We want to add a six-axis collaborative robot arm to our catalogue. It's for machine shops and assembly plants that load parts next to people and have no floor space for a fence. Plan on 400 a year. It's a premium product: safety and long life come before price, but I don't want to pay for tooling that 400 a year can't carry.

It carries 7 kg, gripper included, with the centre of mass up to 150 mm in front of the flange. Reach is 911 mm from the main vertical axis to the wrist centre. It should turn at least 300 degrees about its foot, and fold until the wrist centre is within 250 mm of the shoulder axis. The tool moves at up to 1000 mm/s. A 150 N push anywhere on the arm must stop it, the arm must hold its position against a push of that size at the flange, and no single electrical fault may blind it to contact. Nothing on the outside may snag a sleeve. It gets coolant and washing, so IP67. Make the moving arm green, so people can tell it from our fenced robots.

It bolts to our existing stand: a 220 mm square top with four M10 threads on a 160 mm square. Our cabinet already has the six drives. It supplies 200 V through one size 16B industrial plug, and the arm may draw 500 W on average. The tool side is ISO 9409-1-31.5-4-M5. Grippers need signals and 5 bar air at the forearm, and must keep hold of the part if power or air fails. Keep the arm under 65 kg so the usual shop hoist can set it down.

## Design

## What each axis has to hold

The worst pose is straight out and level. The links are 440 mm and √(420² + 35²) = 421 mm, and the shoulder sits 50 mm forward of the waist axis, so the reach is 911 mm. The flange is 80 mm further. The load weighs 68.7 N. It acts 1.09 m from the shoulder and 0.65 m from the elbow. The arm's own weight adds about 78 and 19 N m, estimated from the link masses.

A drive's rated torque is motor torque × belt ratio × gear ratio × 0.7, capped by the gear. At J2 that is 1.75 × 160 × 0.7 = 196 N m.

| Axis | Holding, N m | With 150 N at the flange | Rated / peak |
|---|---|---|---|
| J1 waist | 0 | 149 | 111 / 170 |
| J2 shoulder | 153 | 294 | 196 / 372 |
| J3 elbow | 64 | 139 | 75 / 123 |
| J4 forearm roll | 16 | 28 | 23 / 43 |
| J5 wrist bend | 16 | 28 | 27 / 37 |
| J6 flange | 0, load centred | – | 11 / 33 |

J3 falls short in one case, which the check takes up. The J1 reducer's own crossed roller bearing carries about 175 N m of tilt, or 325 with the push, against 580 allowed.

## Main choices

| Question | Taken | Rejected |
|---|---|---|
| Feeling a touch anywhere | one force sensor under the whole arm, and the motor currents for a squeeze between links | a torque sensor in each joint: six units, and a push through a joint's axis gives that joint no torque |
| Shoulder drive | motor in line with its reducer | belt: needs a second motor bay, though the barrel already has the length |
| Elbow drive | belt, motor below the fork | in line: the motor would end 58 + 40 + 84 = 182 mm from the middle, where the cover ends at 116.5 |
| Links | sand castings | milled from solid: the upper arm alone needs a block of about 36 kg. Die casting: tooling for 400 a year |
| Cables | inside, through hollow joints | outside hoses, which snag |

## A sensor as wide as the foot

The sensor is 190 mm square and 100 mm high. A hub hangs in a ring on four T-shaped legs. Each leg is a beam 5 × 16 mm ending in a 2.5 mm leaf that gives along the beam, so a warm hub can expand. The half-bridges of each gauge pair lie on opposite faces, so they read bending only.

There are two sets of gauges, each with its own board, socket and line to the cabinet. Inside the sensor only the steel is shared; beyond it, both lines leave through the one plug on the base. The ring's corners are cut off, which leaves 12 mm from its face to each M10 floor bolt's axis, enough for a washer of 10 mm radius.

A short earth lead crosses the sensor on the outside, where it could catch a sleeve. The guard over it is screwed to the base alone and stands 2 mm off the sensor, so that no push bypasses it: 150 N at its lower edge bends it by 150 × 92³ / (3 × 69 000 × 4070) = 0.14 mm.

## Fitting the drives

All six reducers are strain wave units with crossed roller outputs, at ratios of 80 to 160. At the shoulder, a 70 mm reducer and 71 mm of motor and brake fill the 140 mm barrel. The encoder stands in the hollow trunnion beyond it.

J2, J3 and J5 each have a ball bearing opposite the reducer, on a hardened trunnion bored 73, 43 or 24 mm for the cables. J1 and J4 have hollow reducers with a tube fixed to the next link, so the harness never touches the spinning shaft. The J1 output screws lie on a 57 mm circle. With 10 mm seats they need 67 mm, and the hatch above them is 68.

## Folding up, and stopping

With J3 at −70° the wrist centre comes to 186 mm from the shoulder axis. The forearm then lies in a scoop in the upper arm. Below −65° and above 198° the controller keeps J4 within 3° of level, because a rolled forearm would hit the scoop's sides.

At J1 a lug in the turret meets a steel dog that rests between two urethane buffers; at J2 a fixed dog meets the buffers itself. Both meet 1° past the range. The buffer takes about ½ × 2.2 kN × 9 mm = 10 J. The loaded arm, stretched out, brings about 7 J at 1000 mm/s; folded, it turns faster at that tool speed and may bring more. The J2 drive can push with 372 / 0.0585 = 6.4 kN. The buffer takes 2.2 kN of that and the end of the bed the rest, at 4.2 kN / (4 × 4.5 mm), about 230 MPa on the flat between the corner radii, which may dent it. J3 has a buffer sleeve between two lugs, and J5 a small dog with buffers. J4 and J6 turn more than a full turn, so they have no hard stops.

## Pieces at 400 a year

| Pieces | Material | Process | What it asks of the shape |
|---|---|---|---|
| Base and five moving links | aluminium A356 | sand cast, milled | 6 mm walls, 1.3° draft, 2.5 mm stock |
| Covers, battery lid, plug guard | A356 | cast, milled | 4 mm walls |
| Sensor plates; sensing body | C45; 42CrMo4 | milled | windows with 4.5 mm corners |
| Trunnions, tool flange, shoulder pilot | C45 | turned | journals ground after hardening |
| Stop dogs | 42CrMo4; C45 at J2 | milled | 3 mm key corners, as in their beds |
| Earth guard | 6061-T6 | milled | one room, open at the bottom |
| Reducer pulleys, wrist adapter, shoulder cap | 6061-T6 | turned, teeth milled | teeth open at one end at least |
| Cable tubes | acetal at J1, 6061-T6 at J4 | turned | collar with two screws |
| Motor, connector and hatch plates; clamps | mild steel | laser cut, clamps bent | flat blanks |
| Sensor boards | FR4 | etched, parts placed | 90 × 70 mm, a hole in each corner |
| Gaskets; buffers | foam; urethane rubber | cut from sheet | constant thickness |

Strength doesn't set the walls of a plain link: a 97 × 124 mm box with 6 mm walls sees 372 N m / 76 cm³ = 5 MPa. Windows, scoops and the fork cut into that box, so the stress at their edges has to be worked out against the casting's fatigue strength.

Motors, reducers, belts, bearings, seals, connectors and the valve are bought. Several reducer cases and the short motor brakes are built to order.

## Keeping water out

Each cover squeezes a 3 mm foam gasket to 2 mm. Narrow metal lands round the screws stop it there, and also earth the cover. An M4 land has 13 mm², so the screws get only 1.2 N m: 1.2 / (0.2 × 4 mm) = 1.5 kN, or 113 MPa. Joints have lip seals, O-rings or sealant. Arm and sensor each breathe through a membrane vent.

## Harness, air and gripper

The leads are loose fine-stranded cores in greased sleeves, so each twists by itself. They are clamped between joints. The plugs for the forearm and wrist pass singly through the 16 mm tube in J4.

The forearm carries a tool socket, two air outlets and a valve with two coils. Its detent keeps it in position without power, and a check valve keeps the gripper's air if the supply fails.

At the back, the plug's levers stand out by 41 mm, and the ends of the air hoses lie beside them. A cast guard covers both. It is open only for the plug's hood and the two hoses, and slides back along them when its four screws are out. The screws end in the connector plate with the gasket's foam behind them, so their holes stay closed.

## Assembly and service

The sensor is closed and calibrated first, then bolted down. The base follows with its J1 drive, then turret, upper arm, elbow, forearm and wrist. Output dowels are pressed into bare links and only slide into the reducers, and at J2 the dowel slides into both, so no press force crosses a bearing. The harness is threaded outward from the base, plugs first and one at a time, before the arm's covers close. The sensor is changed as one unit: four bolts to the base, four to the stand, two plugs and, with the earth guard off, two earth leads. The encoder cells sit behind their own lid.

## Check against the brief

| Target | Verdict |
|---|---|
| 7 kg, 150 mm ahead of the flange | drives met: J3 is nearest its limit, 64 of 75 N m; the tilt on the J6 reducer's bearing is to be tested |
| 911 mm reach | met |
| Turn 300°; fold to 250 mm | met: 340°; 186 mm |
| 1000 mm/s | met at full reach: J1 needs 58°/s and has 288 |
| 150 N stops it | missed for a squeeze between two links, the first weak spot below; elsewhere to be tested: the signal is small, about 14 µV/V for 150 N of lift |
| Holds against 150 N | missed with the forearm level and loaded: the elbow gives way from about 120 N downward. J1, J2, J4 and J5 hold the push only briefly, above their rated torque. J3 needs a gear set with a repeated peak of at least 153 N m, a tenth over the sum because the arm's weight in it is estimated, and a current limit to match, which may widen the fork; against a lasting push the controller closes the brakes, though an arm that ran into something backs off first so as to pin no one, and their torque has to be worked out |
| No single fault blinds it | two channels by design; to be tested |
| IP67 | to be tested |
| Nothing to snag | missed on the moving arm: its own cables and hoses all run inside, but the J3 buffer stands 10 mm off its seat on the elbow housing, partly clear of the cheek, the heads of the four hatch screws stand up 4 mm and those of the shoulder cap 1 mm. They need a fairing that clears the stop's lugs, countersunk screws and low-headed ones. Missed at the foot too: smooth guards cover the earth lead, the plug's levers and the hose ends, but the heads of the four M10 base bolts stand up 12 mm, that of the M6 screw on the connector box 6 mm, and the sensor's vent 2 mm past its plates: they need smooth caps, a set screw and a deeper seat. Both guards are fixed to the base alone, so that no push bypasses the sensor. Only the plug's hood and the lines to cabinet and plant come out of them |
| Under 65 kg | met: 57 kg |
| 500 W average at 200 V | to be tested on a working cycle |
| Stand, 16B plug, tool flange | met: the foot is 190 mm square on the stand's 220, with its M10 bolts on a 160 mm square; the plug is a 16B; the flange has four M5 threads on a 31.5 mm circle |
| Air, signals, gripper hold | provided; holding time to be tested |
| Green | met on the moving castings and covers |
| Long life | not shown: the life of gears, bearings and belts has to be worked out for a working cycle, and the twisting leads tested |
| Cost | not costed; patterns and core boxes for 14 cast pieces have to be priced against 400 a year |

These weak spots stay open:
- The base sensor can't feel a hand squeezed between two links, since that puts no net force on the foot. Both safety channels also watch the motor currents, and stop and back off a moving joint that pushes harder than its load and motion explain; the squeeze left in each gap has to be measured, and must be harmless, or the gap be widened or covered.
- A blow at 1000 mm/s dents the bed of the J5 stop, and the J2 drive at its peak may dent its own: both beds need steel ends.
- The stops lie outside the seals, so washing reaches their grease and rubber. Both must be chosen to stand the buyer's coolant, and we have yet to ask which that is.
- The stops rely on the tool speed limit and aren't sized for a stretched arm at a joint's top speed, nor for a folded one. The energy has to be worked out, for the J3 sleeve too, and both safety channels must then limit each joint's speed to suit.
- Overtightened cover screws crush their lands, which need steel washers like those under the flat plates.

The model that follows doesn't have the stronger J3 gear set or the other changes named here yet. They must be in before release, with the brakes' torque worked out and the squeeze measured.

design.py (build123d, millimetres) builds the pieces and their assembly, and ends with product, the parts list, where each made piece names the folder of its shop programs. Its other words: bodies: what moves as one, the first standing still; joins: how the copies of a body hold; joints: a tree, each at 0 in the pose drawn; after: joints that move first; couples: gears, screws, belts and cables; cables: drawn only; order: each copy with the way it comes from, and how far; show: about six seconds of the product at work; stands: false if it is held, hung or bolted down; mounted: what a wall, door or bench holds; carries: the load of its use; yearly: how many are made in a year; spec: the ratings, loads, sizes and flows of such a product; drives: what moves each axis; tools: tool points with their payload. Part 1 of 4:

FILE: design.py
"""Six-axis collaborative arm, 7 kg and 911 mm, on a force sensor. Each link is built in its own frame: x forward, y to the robot's left, z up."""
import math
from collections import defaultdict, namedtuple
from functools import cache

from build123d import *


# Axes
SHOULDER_X, SHOULDER_Z = 50, 430
UPPER_ARM, ELBOW_RISE, FOREARM, WRIST_LENGTH = 440, 35, 420, 80
PAYLOAD, CONTACT_FORCE = 7, 150  # kg, and the newtons at which contact stops it
POSE = dict(J1=-32, J2=-34, J3=-2, J4=0, J5=-53, J6=0)  # from the upper arm upright and the forearm level
RANGE = dict(J1=(-170, 170), J2=(-76, 90), J3=(-70, 213), J4=(-190, 190), J5=(-120, 120), J6=(-360, 360))  # J3 against the upper arm
J4_FREE, J4_LEVEL = (-65, 198), 3  # interlock: outside this range of J3 the forearm lies in a scoop of the upper arm, and the controller keeps J4 within so many degrees of level

# Shop sizes
DRAFT = math.tan(math.radians(1.3))
STOCK, END_STOCK = 2.5, 3  # on cast faces that are machined, and at the rim of a cover's leaning end
WALL, COVER_WALL = 6, 4
GASKET, SEAM, LAND = 3, 2, 0.8  # a closed-cell foam gasket free and squeezed, and the width of the metal land round each screw that stops it there
LEAD_IN = 0.5
PLAY = 0.04  # off a spigot's diameter
DOWEL_GRIP, DOWEL_PLAY = 0.01, 0.02  # how tight an output's dowel is in its link, and the room where a dowel slides in
EDGE_BREAK = 0.3  # on cut edges that a hand meets
PITCH = {3: 0.5, 4: 0.7, 5: 0.8, 6: 1, 8: 1.25, 10: 1.5, 12: 1, 16: 1.5}
CLEARANCE = {3: 3.4, 4: 4.5, 5: 5.5, 6: 6.6, 8: 9, 10: 11}
HEAD = {3: (5.5, 2.5), 4: (7, 3), 5: (8.5, 4), 6: (10, 5), 8: (13, 6), 10: (16, 8)}  # ISO 4762: across, key
COUNTERBORE = {3: 7, 4: 9, 8: 15}
MARK_W, MARK_DEPTH = 5, 1.5  # two notches line up across each joint at its zero
X, Y, Z = Vector(1, 0, 0), Vector(0, 1, 0), Vector(0, 0, 1)
ON_FLOOR = (Align.CENTER, Align.CENTER, Align.MIN)


def facing(way, x=0, y=0, z=0, across=None):
    """A place whose z axis points along way."""
    return Plane((x, y, z), across or (Y * way.X if way.X else X), way).location


def lifted(place, height):
    return place * Pos(0, 0, height)


def flipped(place):
    return place * Rot(180, 0, 0)


def polar(radius, angle, x=0, y=0):
    return x + radius * math.cos(math.radians(angle)), y + radius * math.sin(math.radians(angle))


def spots(place, points, height=0):
    return [place * Pos(x, y, height) for x, y in points]


def circle_of(pcd, count, start=0):
    return [polar(pcd / 2, start + 360 * k / count) for k in range(count)]


def corners(x, y):
    return [(x, y), (-x, y), (-x, -y), (x, -y)]


def rounded(x0, x1, y0, y1, r):
    """A rectangle's corner arcs. Outlines are lists of arcs (x, y, radius), anticlockwise, joined by tangents; a hollow arc has a negative radius."""
    return [(x1 - r, y0 + r, r), (x1 - r, y1 - r, r), (x0 + r, y1 - r, r), (x0 + r, y0 + r, r)]


def centred(width, height, r):
    return rounded(-width / 2, width / 2, -height / 2, height / 2, r)


SIDE = facing(-Y)  # a link's middle plane, seen from the right

# Force sensor
FOOT, FOOT_CORNER, PLATE_T, SENSOR_H = 190, 6, 23, 100
FOOT_BOLTS = corners(80, 80)
BODY_AF, BODY_CORNER, BODY_H, SENSOR_GAP = 182, 39, SENSOR_H - 2 * PLATE_T, 1
BODY_SEAM = (1.2, 0.3)
SEAL_GROOVE = (176, 160)  # locates the foam ring under the top plate
HUB, HUB_CORNER, RING_BORE, GROOVE = 84, 4, 154, 5  # cut from bar that is sold hardened and tempered
# Four T-shaped legs: a beam from the hub, and across its end a leaf that gives along the beam. A bridge gives 14 microvolts a volt for 150 N of lift,
# and 1.1 millivolts a volt at the shoulder's peak torque, which takes the beams to half their yield stress
BEAM_W, BEAM_H, LEAF_AT, LEAF_T, LEAF_L, WINDOW_R = 5, 16, 63, 2.5, 34, 4.5
RING_BOLTS = circle_of(172, 4, 30) + circle_of(172, 4, 60)
RING_DOWELS, HUB_BOLTS, HUB_DOWELS = circle_of(172, 2, 45), circle_of(68, 8, 22.5), circle_of(38, 2)
DOWEL_D, DOWEL_L, DOWEL_FLOAT = 6, 16, 1  # m6 in H7 and shut in at both ends; the second of each pair floats so far each way in a slot
BASE_DOWELS = [(84, -52), (-84, 52)]
BOARD_ROOM_D, BOARD_ROOM_DEPTH = 132, 15
BOARD_L, BOARD_W, BOARD_T, BOARD_HOLES, STANDOFFS, STUD = 90, 70, 1.6, corners(37, 30), (10, 20), 6  # one board a channel, hung under the hub
GAUGE_PLUGS, BOARD_PLUG_H = [(side * x, side * 28) for side in (1, -1) for x in (27, 9, -9, -27)], 8
GAUGE, GAUGE_AT, GAUGE_OFFSET = (6, 2.2, 0.4), 50.5, 1.2  # the two channels lie side by side on each face
SENSOR_SOCKETS, SOCKET_REACH, SOCKET_STAND = [(-54, 18), (-54, -18)], 8, 12
SENSOR_VENT = facing(Y, 0, BODY_AF / 2, 40)

# Base
FLANGE_TOP, BASE_TOP, BASE_R = 114, 267, (92, 87.5)
DECK_T = 17
REAR_X, REAR_HALF, REAR_TOP = -102, 62, 250
LABEL_FLATS, LABEL_TOP = [(8, -86, 4), (8, 86, 4), (-21, 87.5, 4), (-80, 61, 4), (-80, -61, 4), (-21, -87.5, 4)], 238
PANEL = facing(-X, REAR_X, 0, 180)
PANEL_SHAPE, PANEL_WINDOW, PANEL_T = centred(116, 130, 6), rounded(-42, 42, -57, 53, 10), 4
PANEL_SCREWS = [(x, y) for x in (50, -50) for y in (56, 0, -56)]
PLUG_DROP, PLUG_CUTOUT, PLUG_SCREWS = 2, (36, 84), corners(16, 51.5)  # industrial connector, size 16B
AIR_INLET, AIR_EXHAUST, ARM_VENT, UNION_REACH = (-33, 14), (-33, -14), (33, 0), 17
BATTERY = facing(Y, 0, 96, 178)
BATTERY_WINDOW, BATTERY_SCREWS = centred(58, 66, 4.5), [(-14, 38), (14, -38)]
FIXTURE_SCREW, MARK_LUG = (-94, -22), (91, 8)  # the lug at the back of the deck: its reach and half width
EARTH_FACE = facing(X, FOOT / 2 + 2)  # on the base's foot, clear of the sensor; the guard over the earth leads is screwed to it alone
EARTH = [facing(X, BODY_AF / 2, 0, 40), facing(X, BODY_AF / 2, 0, 56), EARTH_FACE * Pos(0, 106)]  # studs for the plant's earth, and for a lead from sensor to base
EARTH_GUARD, EARTH_GUARD_T, EARTH_GUARD_SEAT, EARTH_GUARD_SCREWS = rounded(-42, 42, 8, FLANGE_TOP, 8), 10, 5, [(-34, 106), (34, 106)]
EARTH_ROOM, EARTH_ROOM_DEPTH = rounded(-26, 26, -111, 2, 6), 7  # seen from the guard's back

# Turret
TURRET_FOOT, TURRET_HALF, TURRET_GAP, BARREL_R, BARREL_HALF = BASE_TOP + 1, 88, 72, 67, 70
TURRET_SIDE = [(83, 270, 4), (100, 322, -27), (SHOULDER_X, SHOULDER_Z, BARREL_R - 1), (1, 360, 40), (-82, 350, -38), (-50, 286, 30), (-83, 270, 4)]
TURRET_ROWS = [(260, -87, 87, 87, 84), (275, -87, 88, 87.5, 84), (300, -83, 97, 91, 78), (330, -76, 126, 97, 66), (370, -70, 150, 100, 54), (430, -70, 160, 100, 50), (510, -70, 160, 100, 50)]  # z, back, front, half width, corner
HUMP = [(150, 310, 12), (150, 515, 12), (-120, 515, 12), (-120, 310, 12), (-97, 310, 12), (-2, 246, -100), (94, 310, 12)]  # the room between the cheeks
HUMP_BLEND, CHEEK_WEB = 9, [(TURRET_GAP + 1, 360), (46, 290), (TURRET_GAP + 1, 290)]  # y, z: the left cheek thickens toward the hump
TURRET_ROOM = [(56, 310, 6), (30, 320, 13), (-2, 324, 15), (-32, 320, 13), (-52, 310, 6)]
TURRET_WINDOW = rounded(-18, 30, 306, 337, 15)
SKIRT_BORE, SKIRT_DEPTH, HATCH_D, HUMP_TOP = 149, 17, 68, 349
TURRET_BOLTS = circle_of(36, 4, 45)  # hold it on its foot for machining
EYE_BOSSES, EYE_BOSS_D, EYE_THREAD = [(43, 284), (-33, 284)], 17, 17  # for M8 eyes to DIN 580 or JIS B 1168
CAP_D, CAP_T, CAP_RECESS, CAP_PILOT, CAP_SCREWS = 98, 5, 72, 24, circle_of(84, 4, 45)
CAP_SPIGOT, PILOT_DEPTH = 1.5, 6
JACKING_HOLE = (0, -27)
HATCH_SEAT, HATCH_SHAPE, HATCH_T, HATCH_SCREWS = 335, centred(75, 75, 7), 3, corners(30, 30)

# Stops of J1, J2 and J5. A steel dog runs in an arc between two long buffers of urethane rubber, 95 Shore A, which are bonded at their far ends.
# A buffer of J1 or J2 takes about 10 J at 2.2 kN over its stroke, where the loaded arm brings 7 J at TOOL_SPEED; then the dog lands on the end of its bed, which bears the drive's peak torque.
OVERRUN, TOOL_SPEED = 1, 1000  # degrees from each end of J1, J2, J3 and J5 to its stop, and the mm/s that both safety channels allow the tool at most
Stop = namedtuple("Stop", "radius width depth half length height stroke", defaults=(45, 20, 9))  # the bed, half of the dog's angle, and a buffer
STOPS, STOP_CORNER = dict(J1=Stop(77, 12, 26, 15), J2=Stop(58.5, 11, 25, 12), J5=Stop(31, 8, 8.5, 12, 16, 5, 5)), 3
BUFFER_ROOM = 1.6  # lets it swell
# The J1 dog slides in grease in the deck, under the rim of the reducer's flange; a lug in the turret's foot meets its tooth
TOOTH_R, TOOTH_HALF, TOOTH_H, TRACK_R, DOG_PLAY = (74, 80.5), 4, 10, 82.5, 0.4
# The J2 dog is keyed into the right cheek under a sunk head, and reaches into the barrel's end
DOG_ANGLE, DOG_W = dict(J2=255, J5=180), dict(J2=10, J5=7)
DOG_HEAD_R, DOG_HEAD_W, DOG_HEAD_T, DOG_HEAD_HALF = 59.5, 16, 8, 27
DOG_SCREWS = [polar(DOG_HEAD_R, side * DOG_HEAD_HALF) for side in (1, -1)]
# The J5 dog is keyed into the fork's left cheek, beside the reducer's crossed rollers, and reaches into the wrist's hub
WRIST_DOG, WRIST_DOG_T, WRIST_DOG_SCREWS = rounded(27, 41, -18, 18, 3), 5, [(35, -13), (35, 13)]

# Upper arm
WAIST_ROWS = [(8, -61, 62, 67, 16), (30, -63, 61, 67, 17), (56, -64, 54, 66, 18), (104, -65, 42, 64, 20), (155, -66, 34, 62, 20), (185, -66, 31, 62, 20),
              (206, -66, 31, 68, 24), (229, -66, 32, 80, 30), (262, -65, 34, 84, 30)]  # z, back, front, half width, corner
FORK_HALF, FORK_GAP, FORK_FLOOR, FORK_BLEND = 88, 68, 315, 45
CHEEK_R, CHEEK_SPAN, CHEEK_LEAN = 52.5, 180, 5
CHEEK = Pos(0, 0, UPPER_ARM) * Rot(0, CHEEK_LEAN, 0) * Pos(0, 0, -CHEEK_SPAN / 2) * SIDE
CHEEK_SHAPE = [(0, -CHEEK_SPAN / 2, CHEEK_R), (547, 0, -500), (0, CHEEK_SPAN / 2, CHEEK_R), (444, 0, 500)]
CHEEK_POCKET, CHEEK_WINDOW = rounded(-43, 35, 6, 38, 10), rounded(-30, 30, -113, -56, 24)
SCOOP_R, SCOOP = 67, Pos(33, 0, 226) * Rot(0, -16, 0)
FOLD_ROOM = centred(102, 129, 8)  # the forearm's section, with room for it to roll by J4_LEVEL
FOLD_PAST = (-2, 1)  # degrees past each end of J3: the front scoop clears the forearm's covers over the buffer's stroke, the back one has the J3 motor behind it
STOP_R, STOP_ANGLE, STOP_SCREW, J3_BUFFER_D, LUG_W, LUG_H = 57, 13, 10, 22, 14, 6.5  # a buffer on a screw's head on the elbow housing meets two lugs in the left cheek
STOP_SEAT = flipped(SIDE * Pos(*polar(STOP_R, STOP_ANGLE), 1 + STOP_SCREW - FORK_GAP))
BUFFER_SQUEEZE = 0.8  # at the end of the overrun
LUG_LEAD = OVERRUN + math.degrees(math.asin(((J3_BUFFER_D + LUG_W) / 2 - BUFFER_SQUEEZE) / STOP_R))
LUGS = [SIDE * Pos(0, UPPER_ARM, -FORK_GAP) * Rot(0, 0, end + STOP_ANGLE + side * LUG_LEAD) * Pos(STOP_R, 0) for end, side in zip(RANGE["J3"], (-1, 1))]
ARM_SEAM = 38
ARM_SEAT = [(75, 70, 10), (75, 210, 10), (26, 210, 10), (-16, 261, -55.5), (-58, 210, 10), (-85, 210, 10), (-85, 70, 10), (-46, 70, 10), (0, 0, -73), (46, 70, 10)]
ARM_WINDOW = rounded(-48, 14, 88, 172, 12)
ARM_COVER_GAP = 0.6  # between its milled ends and those of its seat
TAIL_SOCKET, TAIL_BLOCK, TAIL_EAR, TAIL_SCREWS = SIDE * Pos(-17, 180, ARM_SEAM), 24, 3, [(-14, 0), (14, 0)]  # ends the J2 motor's tails under the arm cover
# Three bolts hold and locate it for machining, in holes under the elbow covers; the two that pass through the fork are plugged afterwards
CHEEK_BOLTS, FORK_BOLTS, FORK_WALL = [(0, -124)], [(-30, 22), (22, 22)], 8

# Elbow housing
ELBOW_REAR, ELBOW_FRONT, ELBOW_HALF, ELBOW_HUB_R = -45, 86, 66, 43
ELBOW_ROWS = [(-52, -44, 83, 55, 22), (-20, -48, 87, 60, 22), (20, -48, 89, 60, 22), (42, -45, 89, 60, 20), (56, -35, 88, 58, 18), (65, -21, 87, 56, 18),
              (75, -14, 86, 54, 18), (93, -13, 83, 51, 18)]  # x, bottom, top, half width, corner
ELBOW_ROOM = [(-34, -40, 79, 52, 18), (-20, -42, 80, 54, 18), (20, -42, 81, 54, 20), (40, -39, 81, 54, 20), (60, -17, 79, 50, 18)]
ELBOW_FACET, ELBOW_FACET_AT = [(12, 32), (260, 72)], (45, -58)  # a shallow cone that narrows the housing toward its chin
ELBOW_BACK = facing(-X, ELBOW_REAR, 0, 20)
ELBOW_WINDOW, ELBOW_INNER = rounded(-44, 44, -55, 52, 14), 48

# Forearm and wrist
FORE_START, FORE_SEAM, FORE_HALF, FORE_HEIGHT, FORE_TIP_R = ELBOW_FRONT + 1.5, 178, 40, 48, 42
FORE_TIP = [(280, 400 - FORE_HEIGHT, 400), (FOREARM, 0, FORE_TIP_R), (280, FORE_HEIGHT - 400, 400)]
WRIST_GAP, WRIST_FORK_X, FORK_PAD_X = 34.5, 332, 346  # the fork's inner faces are milled from the pads' start to the tips
FORE_ROOM = rounded(100, WRIST_FORK_X - WALL, -40, 40, 8)
FORE_WINDOWS, FORE_LEFT_WINDOW = [rounded(100, 164, -34, 34, 10), rounded(234, 314, -30, 30, 10)], rounded(100, 136, -34, 34, 10)
PORT_RECESS, PORT_DEPTH = centred(50, 52, 9), 13  # keeps the fittings under the skin
TOOL_PORTS = facing(Z, 205, 0, FORE_HEIGHT - PORT_DEPTH)
TOOL_SOCKET, AIR_OUTLETS = (0, 11), [(-11, -14), (11, -14)]
VALVE, COIL, VALVE_AT, VALVE_SCREWS = (44, 38, 12), (14, 7, 13), (208, 0), [(-12, 11), (2, -11)]
VALVE_PORTS = dict(exhaust=-13.5, air=-4.5, A=4.5, B=13.5)  # push-in ports for 4 mm tube in its sub-base
ACCESS, ACCESS_CAP = facing(X, WRIST_FORK_X), (47, 6.5)  # lets a straight driver reach the J4 output's screws
WRIST_HALF, WRIST_HUB_R, WRIST_TAIL, WRIST_ROOM = 33.5, 38, rounded(-48, 10, -28, 28, 12), 21.5
TOOL_D, TOOL_T, TOOL_RECESS, TOOL_PCD, TOOL_DOWEL = 40, 8, 20, 31.5, 5  # ISO 9409-1-31.5-4-M5
TOOL_PILOT, TOOL_SCREWS, TOOL_CLOCK = 16, (30, 60, 120, 150, 300, 330), 248

# Covers: rim, height, how far the wall leans in, edge radius, screws, their size, the height of their seats, an end that slopes, a raised panel, the ways in which the seats open, the ends that are milled
Cover = namedtuple("Cover", "rim height lean edge screws size seat slope panel notches ends", defaults=(None, None, (), ()))
SHOULDER_COVER = Cover([(6, 323, 41), (48, 342, 27), (SHOULDER_X, SHOULDER_Z, BARREL_R - 2), (1, 360, 39)], 25, 11, 12,
                       [polar(59, 15, SHOULDER_X, SHOULDER_Z), polar(59, 120, SHOULDER_X, SHOULDER_Z), (-31, 353), (2, 289), (67, 336)], 4, 6, (facing(X), (280, 7), (338, 25.5)))
ELBOW_COVER = Cover(CHEEK_SHAPE, 26.5, 11, 18, [polar(47.5, s * a, 0, s * CHEEK_SPAN / 2) for s in (1, -1) for a in (-6, 86, 174)], 4, 4)
ARM_COVER = Cover(ARM_SEAT, 40, 1, 0, [(22, 194), (31, 107), (-57, 192), (-56, 100)], 4, 11)
REAR_COVER = Cover(centred(109, 124, 22), 16, 3, 9, corners(49, 34), 4, 6)
SHORT_END, LONG_END = FORE_SEAM - 0.4, FORE_SEAM + 0.4
SHORT_COVER = Cover(rounded(FORE_START, SHORT_END, -FORE_HEIGHT, FORE_HEIGHT, 7), 18.5, 1.5, 4, [(x, z) for x in (95, 171) for z in (-41, 41)], 3, 9,
                    (SIDE, (FORE_START - 1, 12), (150, 18.7)), notches=(-90, 90) * 2, ends=(FORE_START, SHORT_END))
LONG_COVER = Cover(FORE_TIP + rounded(LONG_END, 280, -FORE_HEIGHT, FORE_HEIGHT, 7)[2:], 18.5, 1.5, 4,
                   [(x, z) for x in (185, 303) for z in (-41, 41)] + [polar(36.5, a, FOREARM) for a in (-90, 0, 90)], 3, 13.5, panel=[(FOREARM, 0, 31), (248, 0, 34)],
                   notches=(-90, 90) * 2 + (-90, 0, 90), ends=(LONG_END,))
LONG_PANEL_H, PANEL_HOLES = 4.5, [(406, 25), (406, -25), (226, -10)]
BELT_ROOF = 2.5  # what is left of a cover where it is milled out over a belt
BATTERY_LID = Cover(centred(74, 112, 8), 10, 1, 4.5, [(0, 49), (0, -49)], 4, 6)
PLUG_GUARD = Cover(rounded(-59, 59, -73, 69, 12), 46, 2, 7, corners(50, 28), 4, 6)  # has no gasket, so that water drains under its rim; its screws end over the connector plate's gasket

# Harness clamps
CLAMP_T, CLAMP_W, CLAMP_ROOM, CLAMP_L, CLAMP_SCREWS = 1, 10, (26, 12), 54, [(-22.5, 0), (22.5, 0)]
SLEEVE_T, SLEEVE_L = 1.5, 16  # sponge round the harness under each clamp, squeezed from 2.5
TURRET_CLAMP = SIDE * Pos(22, 362, TURRET_HALF) * Rot(0, 0, -22)
ARM_CLAMPS = spots(CHEEK, [(0, -42), (0, -4)], FORK_HALF)
WRIST_CLIP, WRIST_CLIP_T, WRIST_CLIP_D, WRIST_CLIP_REACH = SIDE * Pos(320, -11, FORE_HALF), 2.5, 8, 11
TRUNK_Z = 180
CLIP_W, CLIP_T, CLIP_LINER, CLIP_WIDE, CLIP_BEND, CLIP_LEGS, CLIP_HOLE, CLIP_SCREW = 12, 0.8, 1.5, 14.4, 1.5, 1.8, 5.3, 5
Clip = namedtuple("Clip", "d reach run arc")  # a P-clip: its bore, from there to its screw, and its lining's straight and bow
CLIP_12, CLIP_15, CLIP_SPACER = Clip(12, 13.5, 5.93, 289), Clip(15, 14.5, 6.74, 293), dict(forearm=20)  # on bundles of 12.5 and 15.8
CLIPS = dict(base=(CLIP_15, facing(-Z, -56, 0, TRUNK_Z, -Y)), elbow=(CLIP_12, facing(-X, 0, -18, ELBOW_RISE, Z)), forearm=(CLIP_12, facing(-Y, 150, across=-Z)))  # with the middle of the harness
TERMINAL_T = 0.8
EARTH_INSIDE = {"base": facing(-Z, -56, 40, 225, -X), "turret": SIDE * Pos(47, 335, TURRET_HALF) * Rot(0, 0, 200), "upper arm": CHEEK * Pos(28, -20, FORK_HALF) * Rot(0, 0, 180),
                "elbow": ELBOW_BACK * Pos(0, 47) * Rot(0, 0, -90), "forearm": SIDE * Pos(222, -26, FORE_HALF), "wrist": facing(X, -38, across=-Y)}

# Servo motors, about the middle of the flange's face, and their belt stages. Standard flanges, with brakes and shafts built short to order
Frame = namedtuple("Frame", "side corner flange pilot pilot_h pcd screw shaft shaft_l key round plate chamfer")
FRAME_70 = Frame(side=70, corner=88, flange=6, pilot=60, pilot_h=3, pcd=75, screw=5, shaft=14, shaft_l=23, key=5, round=48, plate=4, chamfer=8)
FRAME_60 = Frame(side=60, corner=80, flange=6, pilot=50, pilot_h=3, pcd=70, screw=4, shaft=14, shaft_l=23, key=5, round=48, plate=4, chamfer=3)
FRAME_40 = Frame(side=40, corner=52, flange=5, pilot=30, pilot_h=2, pcd=46, screw=3, shaft=8, shaft_l=20, key=3, round=36, plate=3, chamfer=1)
Motor = namedtuple("Motor", "frame watts torque stator brake encoder grams tail", defaults=[6])
MOTOR_550 = Motor(FRAME_70, 550, 1.75, 41, 30, 16, 1700, tail=1.5)
OUTLET = (7, 14, 18)  # where the tails leave its stator
ENCODER_SCREWS, ENCODER_SEAT = circle_of(34, 2), 11  # the shoulder's encoder stands out of the fork, so it is screwed on through the trunnion, onto an Oldham coupling
MOTOR_400, MOTOR_200 = Motor(FRAME_60, 400, 1.27, 44, 30, 20, 1400), Motor(FRAME_60, 200, 0.64, 34, 30, 20, 1050)
MOTOR_100, MOTOR_50 = Motor(FRAME_40, 100, 0.32, 34, 26, 18, 520), Motor(FRAME_40._replace(shaft_l=17), 50, 0.16, 25, 26, 18, 420)
MOTOR_RPM, OVERLOAD, EFFICIENCY = 6000, 3, 0.7  # top speed, peak over rated torque, and the gearing's efficiency at the speed of shared work
Plug = namedtuple("Plug", "thick wide offset article")  # two in a motor's terminal box, with a wall between them
MOTOR_PLUGS = {"Power plug": Plug(8, 10, 3.5, "keyed latching plug with cable grip, 2 x 3 poles at 3 mm, 250 V 8.5 A"),
               "Encoder plug": Plug(5, 8, -5, "keyed latching plug with cable grip, screened, 2 x 3 poles at 2 mm, 50 V 2 A")}
PLUG_H, SOCKET_DEPTH, TERMINAL_BOX = 10, 4, (19, 14)
BELT_PITCH, BELT_BACK, BELT_LAND, BELT_TOOTH = 3, 0.8, 0.38, [(0.95, 0), (0.45, 1.1)]  # HTD 3M
GROOVE_W, GROOVE_DEPTH, PULLEY_PILOT = 2, 1.3, 1.5
Stage = namedtuple("Stage", "name frame width driver driven face web end pcd bore reach hub hub_l screw neck", defaults=(3, 0))
WAIST = Stage("J1", FRAME_60, width=9, driver=32, driven=40, face=10, web=3, end=54, pcd=45, bore=29, reach=17, hub=24, hub_l=6.5, screw=4, neck=6)
WAIST_NECK_D = 34
LARGE = Stage("Large", FRAME_60, width=9, driver=40, driven=50, face=10, web=5.5, end=42, pcd=35.5, bore=29, reach=17, hub=26, hub_l=6.5)
SMALL = Stage("Small", FRAME_40, width=6, driver=30, driven=40, face=7, web=3, end=32, pcd=25.5, bore=19, reach=12, hub=18, hub_l=5)
Plate = namedtuple("Plate", "name frame shape slots screw travel", defaults=[2])
J1_POST = 50
J1_PLATE = Plate("J1 motor plate", FRAME_60, [(25, -25, 5), (25, 25, 5), (0, J1_POST, 10), (-26, 26, 5), (-26, -26, 5), (0, -J1_POST, 10)],
                 [(0, J1_POST), (0, -J1_POST)], 5, travel=6)
J3_PLATE = Plate("J3 motor plate", FRAME_60, centred(90, 62, 14), corners(38, 16), 4)
SMALL_PLATE = Plate("Small motor plate", FRAME_40, [(17, -17, 4), (17, 17, 4), (0, 27, 7), (-17, 17, 4), (-17, -17, 4), (0, -27, 7)], [(0, 27), (0, -27)], 4)

# Strain wave units, about the middle of the output's face. mean, peak and rpm: the gear set's limits for average torque, repeated torque and input speed.
# nose, length and end: from the output's face to the flange, the case's back and the input's end.
# J1 and J4 have the catalogue's case; the J1 output is made to order, with a bolt circle that the hatch reaches and the input shaft ending under its threads.
# The others are catalogue gear sets in cases built to order, whose flange is the circular spline's outside. Their crossed rollers run straight on output and case
#   J2: output 3 proud, seal 72 x 82 x 5 in the nose, rollers 13, cup set 110 x 38, gap 1, and a rear cover of 10 that carries the motor: 70
#   J3: output 3 proud, seal 4, rollers 10, flat set 85 x 17, gap 1, rear cover 5: 40
#   J5: output 1 proud, seal 32 x 40 x 3, rollers 8, flat set 60 x 12.5, gap 0.5, rear cover with its seal 3: 28
#   At J3 and J5 the input's two bearings lie inside the wave generator, on a stub of the output.
# The J1 bearing is allowed 580 N m of tilt. It carries 175 at full reach, 325 with the contact force on top, and 386 at the peak torque of J2.
Reducer = namedtuple("Reducer", "kind ratio mean peak rpm grams od flange pcd count screw body nose length end out out_pcd out_count out_screw bore dowel proud", defaults=[3])
REDUCER = dict(
    J1=Reducer("hollow-shaft size 32", 100, 216, 333, 4800, 4360, 147, 11, 132, 12, 5, 115, 14, 57.5, 64.5, 97, 57, 12, 5, 36, 5),
    J2=Reducer("cup size 32", 160, 216, 372, 4800, 3400, 112, 55, 100, 12, 5, 90, 9, 70, 65, 72, 60, 12, 5, 0, 5),
    J3=Reducer("flat size 25", 160, 75, 123, 5600, 1250, 85, 7, 79, 12, 3, 73, 20, 40, 43.5, 54, 42, 12, 4, 0, 3),
    J4=Reducer("hollow-shaft size 17", 80, 27, 43, 7300, 1000, 84, 7, 74, 12, 3, 64, 13, 48.5, 55.5, 54, 40, 12, 3, 19, 3),
    J5=Reducer("flat size 17", 100, 27, 37, 7300, 430, 60, 11, 54, 8, 3, 48, 15, 28, 30, 32, 24, 8, 3, 0, 3, proud=1),
    J6=Reducer("high-torque size 14", 100, 14, 36, 8500, 560, 67, 20, 60, 12, 3, 67, 9, 29, 29, 46, 30, 6, 3, 0, 3))
HELD_TO = dict(J1=170)  # N m, by the amplifier's current limit
OUTPUT_DOWEL_L, OUTPUT_DOWEL_REACH = {3: 8, 5: 20}, {3: 4, 5: 6}  # a dowel's length, and how far it reaches into the output
SLOTTED_OUTPUTS, OUTPUT_DOWEL_FLOAT = ("J2", "J3", "J5", "J6"), 0.5  # the pilot centres these alone: their dowel floats so far each way in a radial slot
INPUT_THREAD = {3: 5.5, 4: 7}
OUTPUT_TURNS = dict(J5=range(47, 314, 38), J6=TOOL_SCREWS)  # uneven bolt circles, which keep clear of the J6 motor and of the tool's threads
OUTPUT_SPIGOT, SPIGOT_L = dict(J3=20, J5=15), 4  # centres these outputs in a bore that is cut together with the opposite bearing's seat
RING_SEAM = (7, 0.6)  # round the J6 case: from its back, and its width
OUTPUT_PILOT = 2
O_CORD, O_GROOVE = 1.5, (2, 1.2)  # the O-ring round a case: its cord, and its groove's width and depth
CASE_AT = dict(J1=facing(Z, z=BASE_TOP + 25), J2=facing(Y, y=BARREL_HALF + 1), J3=CHEEK * Pos(0, CHEEK_SPAN / 2, -58) * Rot(0, 0, -90),
               J4=facing(X, 94, 0, ELBOW_RISE, -Z), J5=facing(-Y, FOREARM, 25, 0, -X), J6=facing(X, WRIST_LENGTH - TOOL_T, across=-Y))  # x points to the motor
OUTPUT_AT = dict(J1=CASE_AT["J1"], J2=Pos(SHOULDER_X, 0, SHOULDER_Z) * CASE_AT["J2"], J3=facing(-Y, y=CASE_AT["J3"].position.Y),
                 J4=facing(X, CASE_AT["J4"].position.X), J5=facing(-Y, y=CASE_AT["J5"].position.Y), J6=CASE_AT["J6"])
OUTPUT_WALL = dict(J1=9, J2=10, J3=9, J4=7, J5=3.5, J6=4)  # what the output's screws clamp
BELT_TEETH, STAGE = dict(J1=66, J3=160, J4=66, J5=126), dict(J1=WAIST, J3=LARGE, J4=SMALL, J5=SMALL)
PULLEY_SHIFT = dict(J5=5)  # further out on its motor's shaft
MOTOR = dict(J1=MOTOR_400, J2=MOTOR_550, J3=MOTOR_200, J4=MOTOR_100, J5=MOTOR_100, J6=MOTOR_50)
PLATE = dict(J1=J1_PLATE, J3=J3_PLATE, J4=SMALL_PLATE, J5=SMALL_PLATE)
THROUGH_CHEEK = ("J3", "J5")  # these go in output first, through a cheek of their fork
Adapter = namedtuple("Adapter", "d thick spigot pcd")
WRIST_ADAPTER = Adapter(54, 6, 36, 46)
# Direct drives: a screw draws the web of the keyed wave generator onto the end of the motor's shaft, through a plugged hole in the floor of the output's pilot
Direct = namedtuple("Direct", "web screw length plug plug_l sunk pilot")
DIRECT = dict(J2=Direct(4, 4, 12, 10, 10, 7, CAP_PILOT), J6=Direct(2.5, 3, 8, 8, 6, 5, TOOL_PILOT))
Tube = namedtuple("Tube", "d bore length pcd")
TUBE, TUBE_COLLAR = dict(J1=Tube(27, 23, 95, 36), J4=Tube(18, 16, 72, 26)), 2

# Support bearings opposite J2, J3 and J5, on hollow trunnions; stand: from the inner link's face to the trunnion's flange
Support = namedtuple("Support", "d od width seal shoulder bore stand flange flange_t pcd count screw grams")
SUPPORT = dict(J2=Support(80, 100, 10, 7, 94, 73, 10, 102, 4, 92, 6, 4, 150), J3=Support(50, 65, 7, 8, 60, 43, 14, 72, 4, 62, 6, 4, 52),
               J5=Support(30, 37, 4, 4, 35, 24, 6.5, 48, 3, 40, 4, 3, 8))
BEARING_PLAY, JOURNAL_GRIP, SEAL_GRIP = 0.02, 0.01, 0.25  # H7 seats, k5 journals, and how tight a lip seal's rubber is on both
MARK_ANGLE = dict(J1=180, J2=135, J3=120, J5=45, J6=225)


# Shapes


def outline(arcs, grow=0):
    """The wire round a list of arcs, grown all round."""
    turns = [math.atan2(b[1] - a[1], b[0] - a[0]) - math.acos((a[2] - b[2]) / math.dist(a[:2], b[:2])) for a, b in zip(arcs, arcs[1:] + arcs[:1])]
    bows = []
    for (x, y, r), first, last in zip(arcs, turns[-1:] + turns, turns):
        sweep = (last - first) % math.tau - math.tau * (r < 0)
        bows.append([polar(r + grow, math.degrees(first + sweep * part), x, y) for part in (0, 0.5, 1)])
    return Wire([edge for a, b in zip(bows, bows[1:] + bows[:1]) for edge in (Edge.make_three_point_arc(*a), Edge.make_line(a[2], b[0]))])


def area(arcs, grow=0):
    return Face(outline(arcs, grow))


def arc_slot(radius, width, first, last):
    """A slot along an arc about the origin, between the centres of its round ends."""
    outer, inner = [[polar(radius + side * width / 2, turn) for turn in (first, (first + last) / 2, last)] for side in (1, -1)]
    ends = [(outer[k], polar(width / 2, turn + side * 90, *polar(radius, turn)), inner[k]) for k, turn, side in ((0, first, -1), (2, last, 1))]
    return Face(Wire([Edge.make_three_point_arc(*bow) for bow in (outer, ends[1], inner[::-1], ends[0][::-1])]))


def sector(inner, outer, first, last, corner):
    """A band between two radii and two angles about the origin, with rounded corners."""
    a, b = [[polar(radius, turn) for turn in (first, (first + last) / 2, last)] for radius in (outer, inner)]
    band = Face(Wire([Edge.make_three_point_arc(*a), Edge.make_line(a[2], b[2]), Edge.make_three_point_arc(*b[::-1]), Edge.make_line(b[0], a[0])]))
    return band.fillet_2d(corner, band.vertices())


def tapered(arcs, place, *levels):
    """A solid through one outline at several (height, grow)."""
    return Solid.make_loft([outline(arcs, grow).moved(lifted(place, height)) for height, grow in levels], ruled=True)


def drafted(arcs, half, place=SIDE, grow=0, stock=STOCK):
    """A slab with that outline at both faces, which swells toward the parting in its middle."""
    return tapered(arcs, place, (-half - stock, grow - stock * DRAFT), (0, grow + half * DRAFT), (half + stock, grow - stock * DRAFT))


def section(profile):
    """Half the section of a round piece, from (diameter, z) corners."""
    return Face(Wire.make_polygon([(d / 2, 0, z) for d, z in profile]))


def spun(place, *profile):
    """A round solid through (diameter, z) corners."""
    return Solid.revolve(section([(0, profile[0][1]), *profile] + [(0, profile[-1][1])] * bool(profile[-1][0])), 360, Axis.Z).moved(place)


def even(rows, count=16):
    """Rows at even steps, on curves that pass through the given ones and never overshoot them."""
    rates = [[(v - u) / (b[0] - a[0]) for u, v in zip(a, b)] for a, b in zip(rows, rows[1:])]
    slopes = [rates[0], *([2 * p * q / (p + q) if p * q > 0 else 0 for p, q in zip(a, b)] for a, b in zip(rates, rates[1:])), rates[-1]]
    for i in range(count):
        s = rows[0][0] + (rows[-1][0] - rows[0][0]) * i / (count - 1)
        k = max(j for j in range(len(rows) - 1) if rows[j][0] <= s)
        h = rows[k + 1][0] - rows[k][0]
        t = (s - rows[k][0]) / h
        yield [(1 + 2 * t) * (1 - t) ** 2 * a + t * (1 - t) ** 2 * h * p + t * t * (3 - 2 * t) * b + t * t * (t - 1) * h * q
               for a, b, p, q in zip(rows[k], rows[k + 1], slopes[k], slopes[k + 1])]


def flowing(rows, place=Location(), wall=0):
    """A smooth solid along z through rows (z, x0, x1, half width, corner radius), with draft from y = 0; with wall, the room inside it."""
    wires = []
    for z, x0, x1, half, r in even(rows):
        y, lean = half - r, (half - r) * DRAFT
        tilt = math.degrees(math.atan(DRAFT))
        ends = [(x1 - r - lean, y, tilt, 90), (x0 + r + lean, y, 90, 180 - tilt), (x0 + r + lean, -y, 180 + tilt, 270), (x1 - r - lean, -y, 270, 360 - tilt)]
        a, b, c, d = [[polar(r - wall, turn, u, v) for turn in (first, (first + last) / 2, last)] for u, v, first, last in ends]
        front, back = (x1 - wall, 0), (x0 + wall, 0)
        runs = [(front, a[0]), a, (a[2], b[0]), b, (b[2], back), (back, c[0]), c, (c[2], d[0]), d, (d[2], front)]
        wires.append(Wire([Edge.make_line(*run) if len(run) == 2 else Edge.make_three_point_arc(*run) for run in runs]).moved(lifted(place, z)))
    return Solid.make_loft(wires)


def blended(solid, radius, axis, ends=(0, -1)):
    """The solid with the edges of its end faces rounded."""
    return solid.fillet(radius, [edge for end in ends for edge in solid.faces().sort_by(axis)[end].edges()])


# Machined features. Each cuts the piece that is being built, down from places whose z axis points out of the metal, and is noted for its programs.
Feature = namedtuple("Feature", "kind name places sizes")
FEATURES = []


def machined(kind, name, places, room, **sizes):
    FEATURES.append(Feature(kind, name, places, sizes))
    add([room.moved(place) for place in places], mode=Mode.SUBTRACT, clean=False)


def faced(name, place, stock=3 * STOCK):
    machined("face", name, [place], Solid.make_box(1200, 1200, stock, Plane((-600, -600, 0))))


def pocketed(name, place, shape, depth, cutter=16, through=False):
    machined("pocket", name, [place], Solid.extrude(shape.moved(Pos(0, 0, -depth)), Z * depth), shape=shape, depth=depth, cutter=cutter, through=through)


def trimmed(name, place, shape, depth, spare):
    """Takes away all that lies round a shape; spare is how far the metal stands out beyond it."""
    rest = Face(Wire.make_rect(1200, 1200), [shape.outer_wire()])
    machined("outline", name, [place], Solid.extrude(rest, -Z * depth), shape=shape, depth=depth, spare=spare)


def flanked(name, place, d, way):
    """A round pad inside a fork or box, cut with the side of a mill that comes from way."""
    machined("flank", name, [place], Solid.make_cylinder(d / 2 + 1, STOCK + 1), d=d, way=way)


def bored(name, place, d, depth, fit=False, cored=0):
    mouth = [(d + 2 * LEAD_IN, 0), (d, -LEAD_IN)] if fit else [(d, 0)]
    machined("bore", name, [place], spun(Location(), *mouth, (d, -depth)), d=d, depth=depth, fit=fit, cored=cored)


def drilled(name, places, d, depth, kind="drill", cone=0.18):
    point = [] if kind == "counterbore" else [(0, -depth - cone * d)]
    machined(kind, name, places, spun(Location(), (d, 0), (d, -depth), *point), d=d, depth=depth)


def piloted(name, place, d, depth):
    """A hole through a solid wall, drilled and then bored to H7."""
    machined("pilot", name, [place], spun(Location(), (d, 0), (d, -depth)), d=d, depth=depth)


def marked(joint, face, radius, depth, run=MARK_W):
    """A zero notch in the edge that lies at that radius along the face's x axis."""
    start = radius - MARK_DEPTH + MARK_W / 2
    pocketed(f"{joint} zero mark", face, area([(start, 0, MARK_W / 2), (start + run, 0, MARK_W / 2)]), depth, cutter=4)


def counterbored(name, places, size, depth, above, d=None):
    """Clearance holes under screw seats that lie sunk by above."""
    drilled(name + " seats", [lifted(place, above) for place in places], d or COUNTERBORE[size], above, "counterbore")
    drilled(name, places, CLEARANCE[size], depth + 0.5)


def reamed(name, places, d, depth):
    pilot = round(d - 0.2, 1)
    machined("ream", name, places, spun(Location(), (d, 0), (d, -depth), (pilot, -depth), (pilot, -depth - 1), (0, -depth - 1 - 0.18 * pilot)), d=d, depth=depth, pilot=pilot, drill=depth + 1)


def hole_and_slot(name, hole, slot):
    """Takes a pair of dowels. The slot points at the hole, so that their distance may scatter."""
    depth, toward = DOWEL_L / 2 + 1, (slot.inverse() * hole).position.normalized() * DOWEL_FLOAT
    reamed(name, [hole], DOWEL_D, depth)
    pocketed(name + " slot", slot, area([(end.X, end.Y, (DOWEL_D + DOWEL_PLAY) / 2) for end in (toward, -toward)]), depth, cutter=4)


def tapped(name, places, size, depth, drill=None):
    pilot, drill = round(size - PITCH[size] + 0.01, 1), drill or depth + 2.5 * PITCH[size]
    machined("tap", name, places, spun(Location(), (size, 0), (size, -depth), (pilot, -depth), (pilot, -drill), (0, -drill - 0.18 * pilot)), d=size, depth=depth, pilot=pilot, drill=drill)


# Places in the joints


def pitch_radius(teeth):
    return teeth * BELT_PITCH / math.tau


def belt_span(joint):
    """The distance between a belt's two pulleys."""
    large, small = pitch_radius(STAGE[joint].driven), pitch_radius(STAGE[joint].driver)
    straight = BELT_TEETH[joint] * BELT_PITCH - math.pi * (large + small)
    return (straight + math.sqrt(straight ** 2 - 8 * (large - small) ** 2)) / 4


def pulley_length(stage):
    return stage.face + (stage.neck + stage.web + PULLEY_PILOT if stage.neck else 0)


def belt_at(joint):
    return lifted(CASE_AT[joint], PULLEY_PILOT - REDUCER[joint].end - pulley_length(STAGE[joint]) + STAGE[joint].face / 2)


def motor_at(joint):
    if joint in DIRECT:
        return lifted(CASE_AT[joint], -REDUCER[joint].length - WRIST_ADAPTER.thick * (joint == "J6"))
    pulley = belt_at(joint) * Pos(belt_span(joint), 0, 0)
    return lifted(flipped(pulley) if joint in THROUGH_CHEEK else pulley, -STAGE[joint].reach - PULLEY_SHIFT.get(joint, 0))


def plate_seat(joint):
    return motor_at(joint) if joint in THROUGH_CHEEK else flipped(lifted(motor_at(joint), PLATE[joint].frame.plate))


def case_seat(joint):
    unit = REDUCER[joint]
    return flipped(lifted(CASE_AT[joint], -unit.nose)) if joint in THROUGH_CHEEK else lifted(CASE_AT[joint], -unit.nose - unit.flange)


def case_screws(joint):
    return circle_of(REDUCER[joint].pcd, REDUCER[joint].count, 180 / REDUCER[joint].count)


def output_screws(joint):
    if joint in OUTPUT_TURNS:
        return [polar(REDUCER[joint].out_pcd / 2, turn) for turn in OUTPUT_TURNS[joint]]
    return circle_of(REDUCER[joint].out_pcd, REDUCER[joint].out_count, 180 / REDUCER[joint].out_count)


def output_dowel(joint):
    return Pos(*polar(REDUCER[joint].out_pcd / 2, TOOL_CLOCK * (joint == "J6")))


def case_screw_length(unit):
    return min(n for n in (10, 12, 14, 16, 20, 25, 65) if n >= unit.flange + 1.5 * unit.screw)


def seat_for_case(joint, depth):
    unit = REDUCER[joint]
    d = WRIST_ADAPTER.d if joint == "J6" else unit.body
    bored(f"{joint} reducer seat", case_seat(joint), d, depth, fit=True, cored=d - 2 * STOCK)
    tapped(f"{joint} reducer screws", spots(case_seat(joint), case_screws(joint)), unit.screw, case_screw_length(unit) - unit.flange + 1.5)


def seat_for_output(joint, sunk, cored=0):
    """The pilot for a unit's output, which lies sunk under the link's face, with room for the case's nose."""
    unit, floor = REDUCER[joint], flipped(OUTPUT_AT[joint])
    step = unit.proud - 1
    bored(f"{joint} nose room", lifted(floor, sunk), unit.body + 3, sunk - step, cored=cored)
    if joint in OUTPUT_SPIGOT:
        if step:
            bored(f"{joint} output face", lifted(floor, step), unit.out + 1, step)
        piloted(f"{joint} output pilot", lifted(OUTPUT_AT[joint], OUTPUT_WALL[joint]), OUTPUT_SPIGOT[joint], OUTPUT_WALL[joint] + 0.5)
    else:
        bored(f"{joint} output pilot", lifted(floor, step), unit.out, step, fit=True, cored=cored)
    drilled(f"{joint} output screws", spots(floor, output_screws(joint)), CLEARANCE[unit.out_screw], OUTPUT_WALL[joint] + 2 * STOCK)
    reamed(f"{joint} output dowel", [floor * output_dowel(joint)], unit.dowel - DOWEL_GRIP, OUTPUT_WALL[joint] + 2 * STOCK)


def seat_for_tube(joint):
    tube, floor, wall = TUBE[joint], flipped(OUTPUT_AT[joint]), OUTPUT_WALL[joint] + STOCK
    bored("cable tube seat", floor, tube.d + 1, wall, fit=True)
    tapped("cable tube screws", spots(floor, circle_of(tube.pcd, 2)), 3, wall - 1.5)


def seat_for_bearing(joint, face, wall):
    support = SUPPORT[joint]
    bored(f"{joint} bearing shoulder", face, support.shoulder, wall, cored=support.shoulder - 2 * STOCK)
    bored(f"{joint} bearing seat", face, support.od, support.width + support.seal, fit=True, cored=support.shoulder)


def trunnion_screws(joint):
    return circle_of(SUPPORT[joint].pcd, SUPPORT[joint].count, 45 * (joint == "J5"))


def seat_for_trunnion(joint, face, sunk, depth):
    support, seat = SUPPORT[joint], lifted(face, -sunk)
    if sunk:
        bored(f"{joint} trunnion recess", face, support.flange + 2, sunk, cored=support.d - 2 * STOCK)
    bored(f"{joint} trunnion seat", seat, support.d + 2, depth + 0.5, fit=True, cored=support.d - 2 * STOCK)
    tapped(f"{joint} trunnion screws", spots(seat, trunnion_screws(joint)), support.screw, depth + 2)


def tapped_for(cover, name, face):
    tapped(name + " screws", spots(face, cover.screws), cover.size, 10)


def clip_foot(link):
    clip, middle = CLIPS[link]
    return lifted(middle, -clip.d / 2 - CLIP_LINER - CLIP_T)


def clip_screw(link):
    """Where a P-clip's screw enters the casting."""
    return clip_foot(link) * Pos(CLIPS[link][0].reach, 0, -CLIP_SPACER.get(link, 0))


def seat_for_clip(link):
    drilled("clip seat", [lifted(clip_screw(link), STOCK + 1)], 20, STOCK + 1, "counterbore")
    tapped("clip screw", [clip_screw(link)], CLIP_SCREW, 10)


def earth_stud(link, depth=9):
    tapped("earth stud", [EARTH_INSIDE[link]], 4, depth)


def motor_window(joint):
    side = MOTOR[joint].frame.side + 2
    return centred(side + PLATE[joint].travel, side, 6)


def stop_angle(joint, length):
    return math.degrees(length / STOPS[joint].radius)


def stop_band(joint, first, last, play=0):
    """A stretch of a stop's bed, made narrower by play."""
    radius, half = STOPS[joint].radius, (STOPS[joint].width - play) / 2
    return sector(radius - half, radius + half, first, last, STOP_CORNER)


def buffer_faces(joint):
    """The angles at which a dog meets its buffers. Those of J1 press on it from both sides, and so keep it in the middle."""
    if joint == "J1":
        return [side * (STOPS[joint].half - stop_angle(joint, SEAL_GRIP)) for side in (-1, 1)]
    return [DOG_ANGLE[joint] + end + side * (OVERRUN + STOPS[joint].half) for end, side in zip(RANGE[joint], (-1, 1))]


def buffer_starts(joint):
    first, last = buffer_faces(joint)
    return first - stop_angle(joint, STOPS[joint].length), last


def seat_for_stop(joint, face):
    (first, last), stroke, length = buffer_faces(joint), stop_angle(joint, STOPS[joint].stroke), stop_angle(joint, STOPS[joint].length)
    pocketed("bed of the stop dog", face, stop_band(joint, first - stroke, last + stroke), STOPS[joint].depth, cutter=2 * STOP_CORNER)
    for start in buffer_starts(joint):
        pocketed("bed of a buffer", face, stop_band(joint, start, start + length), STOPS[joint].height, cutter=2 * STOP_CORNER)


def under_stop(joint, face, inner, outer):
    """The metal that a core leaves round a stop's beds."""
    (first, last), more = buffer_faces(joint), stop_angle(joint, STOPS[joint].length + WALL)
    return Solid.extrude(sector(inner, outer, first - more, last + more, STOP_CORNER), -Z * (STOPS[joint].depth + WALL)).moved(face)


# Links: the skin, the rooms that cores leave in it, the casting, and the machined piece


def cored(place, d, low, high):
    """The core for a bore of that diameter."""
    return spun(place, (d - 2 * STOCK + 2 * DRAFT * (high - low), low), (d - 2 * STOCK, high))


def window(arcs, place, low, high):
    return tapered(arcs, place, (low, 0.2 + DRAFT * (high - low)), (high, 0.2))


PRINT = STOCK + 14  # how far a core stands out of a machined face


@cache
def base_skin():
    edge, top = FOOT / 2, BASE_TOP + STOCK
    with BuildPart() as skin:
        add(spun(Location(), (2 * BASE_R[0], FLANGE_TOP), (2 * BASE_R[1], top)))
        add(tapered(centred(FOOT, FOOT, FOOT_CORNER + 3), Location(), (SENSOR_H - STOCK, -0.4), (FLANGE_TOP, 0)))
        add(tapered(rounded(60, EARTH_FACE.position.X + STOCK, -44, 44, 5), Location(), (SENSOR_H - STOCK, -0.4), (FLANGE_TOP, 0)))  # pad for the earth guard
        for arcs, height in ((rounded(REAR_X - STOCK - 3, -40, -REAR_HALF - 2, REAR_HALF + 2, 6), REAR_TOP), (LABEL_FLATS, LABEL_TOP),
                             (rounded(-41, 41, 60, edge + STOCK + 3, 5), LABEL_TOP - 2)):  # connector box, label flats, battery pad
            add(tapered(arcs, Location(), (FLANGE_TOP, 0), (height, (FLANGE_TOP - height) * DRAFT)))
        add(tapered(rounded(-MARK_LUG[0], -80, -MARK_LUG[1], MARK_LUG[1], 2), Location(), (REAR_TOP - 1, 1), (top, 0)))
    return skin.part

@cache
def base_core():
    deck, post = BASE_TOP - DECK_T, plate_seat("J1")
    with BuildPart() as core:
        add(spun(Location(), (2 * BASE_R[0] - 19, SENSOR_H - PRINT), (2 * BASE_R[0] - 17, FLANGE_TOP), (2 * (BASE_R[0] - WALL), FLANGE_TOP + 4),
                 (2 * (BASE_R[1] - WALL), deck - 5), (2 * (BASE_R[1] - WALL) - 10, deck)))
        add(tapered(rounded(REAR_X + 12, 0, -REAR_HALF + WALL, REAR_HALF - WALL, 10), Location(), (FLANGE_TOP + 6, 0), (REAR_TOP - 8, -2)))
        add(tapered(PANEL_WINDOW, PANEL, (-20, 0), (PRINT, 0)))
        add(tapered(BATTERY_WINDOW, BATTERY, (-30, -STOCK), (PRINT, -STOCK)))
        for at, d in (*[(at, 16) for at in spots(post, J1_PLATE.slots)], (EARTH_INSIDE["base"], 13)):  # posts for the motor plate and the earth stud
            add(spun(at, (d, STOCK), (d + 3, at.position.Z - deck - 2)), mode=Mode.SUBTRACT)
        add(tapered([(0, 0, 7), (54, 0, 8)], clip_screw("base"), (-12, 0), (STOCK, 0)), mode=Mode.SUBTRACT)  # rib for the harness clip
        add(under_stop("J1", case_seat("J1"), 65, BASE_R[0]), mode=Mode.SUBTRACT)
        add(cored(case_seat("J1"), REDUCER["J1"].body, -DECK_T - 2, PRINT))
    return core.part


def deck_holes():
    """The four reducer screw holes that go right through the deck, so that the base can be bolted down on it for machining."""
    return sorted(case_screws("J1"), key=lambda at: abs(at[0]))[:4]


def make_base():
    with BuildPart() as base:
        add(base_skin())
        add(base_core(), mode=Mode.SUBTRACT)
        sole = facing(-Z, z=SENSOR_H)
        faced("sole", sole)
        drilled("foot bolts", spots(sole, FOOT_BOLTS, STOCK), CLEARANCE[10], FLANGE_TOP - SENSOR_H + STOCK + 0.5)
        hole_and_slot("dowel", *[flipped(at) for at in spots(Location(), BASE_DOWELS, SENSOR_H)])
        posts = spots(plate_seat("J1"), J1_PLATE.slots)
        drilled("motor posts", [lifted(at, STOCK + 1) for at in posts], 20, STOCK + 1, "counterbore")
        tapped("motor plate screws", posts, J1_PLATE.screw, 11)
        seat_for_clip("base")
        drilled("earth post", [lifted(EARTH_INSIDE["base"], STOCK + 1)], 20, STOCK + 1, "counterbore")
        earth_stud("base")
        faced("deck", case_seat("J1"))
        seat_for_case("J1", 2 * DECK_T)
        drilled("holes for the fixture", spots(case_seat("J1"), deck_holes()), 4.2, DECK_T + 0.5)
        seat_for_stop("J1", case_seat("J1"))
        marked("J1", case_seat("J1") * Rot(0, 0, MARK_ANGLE["J1"]), MARK_LUG[0], 4)
        tapped("thread for the zeroing fixture", spots(Pos(0, 0, REAR_TOP), [FIXTURE_SCREW]), 6, 10)
        faced("connector face", PANEL)
        tapped("connector plate screws", spots(PANEL, PANEL_SCREWS), 4, 8)
        faced("battery face", BATTERY)
        pocketed("battery window", BATTERY, area(BATTERY_WINDOW), 20, cutter=8, through=True)
        tapped("battery box screws", spots(BATTERY, BATTERY_SCREWS), 3, 7)
        tapped("battery lid screws", spots(BATTERY, BATTERY_LID.screws), BATTERY_LID.size, 16)
        faced("earth face", EARTH_FACE)
        tapped("earth screw", EARTH[2:], 4, 6.5)
        tapped("earth guard screws", spots(EARTH_FACE, EARTH_GUARD_SCREWS), 4, 9)
    return base.part


SHOULDER = SIDE * Pos(SHOULDER_X, SHOULDER_Z)
J2_STOP = lifted(SHOULDER, TURRET_HALF - DOG_HEAD_T) * Rot(0, 0, DOG_ANGLE["J2"])  # under the dog's head
J5_STOP = lifted(flipped(SIDE), FORE_HALF) * Pos(FOREARM, 0) * Rot(0, 0, DOG_ANGLE["J5"])


def dog_head(play=0):
    return arc_slot(DOG_HEAD_R, DOG_HEAD_W + play, -DOG_HEAD_HALF, DOG_HEAD_HALF)


def dog_key(joint, play=0):
    half = STOPS[joint].half + stop_angle(joint, play / 2)
    return stop_band(joint, -half, half, STOPS[joint].width - DOG_W[joint] - play)


@cache
def turret_skin():
    face = TURRET_HALF + STOCK
    with BuildPart() as skin:
        add(flowing(TURRET_ROWS))
        add(tapered(SHOULDER_COVER.rim[:2] + SHOULDER_COVER.rim[3:], SIDE, (40, 6), (face + 2, 0.3)))  # seat of the cover's lower end
        add(drafted(TURRET_SIDE, TURRET_HALF), mode=Mode.INTERSECT)
        add([spun(at, (EYE_BOSS_D, -face), (EYE_BOSS_D + 5, 0), (EYE_BOSS_D, face)) for at in spots(SIDE, EYE_BOSSES)])
    return skin.part


@cache
def turret_gap():
    with BuildPart() as gap:
        add(blended(drafted(HUMP, TURRET_GAP, stock=0), HUMP_BLEND, Axis.Y))
        add(Solid.extrude(Face(Wire.make_polygon([(-140, y, z) for y, z in CHEEK_WEB])), X * 320), mode=Mode.SUBTRACT)
        add(spun(OUTPUT_AT["J2"], (REDUCER["J2"].out, -STOCK), (REDUCER["J2"].out + 2, 2)), mode=Mode.SUBTRACT)  # pad for the J2 output
        add(cored(SHOULDER, SUPPORT["J2"].d, TURRET_GAP - 2, TURRET_HALF + PRINT))
    return gap.part


@cache
def turret_core():
    with BuildPart() as core:
        add(blended(drafted(TURRET_ROOM, TURRET_GAP + 2, grow=-1, stock=0), 3, Axis.Y))
        add(spun(Location(), (152, 290), (190, 345)), mode=Mode.INTERSECT)
        add(tapered(HATCH_SHAPE, Location(), (HATCH_SEAT - 7, 4), (HUMP_TOP, 8)), mode=Mode.SUBTRACT)  # collar of the hatch
        add(window(TURRET_WINDOW, SIDE, 50, TURRET_HALF + PRINT))
        add(spun(Location(), (HATCH_D + 1, HATCH_SEAT - 10), (HATCH_D, HUMP_TOP + 3)))
    return core.part


def skirt_core():
    d = SKIRT_BORE - 2 * STOCK
    return spun(Pos(0, 0, TURRET_FOOT), (d, -PRINT - 8), (d, SKIRT_DEPTH - 2), (d - 6, SKIRT_DEPTH + 1))
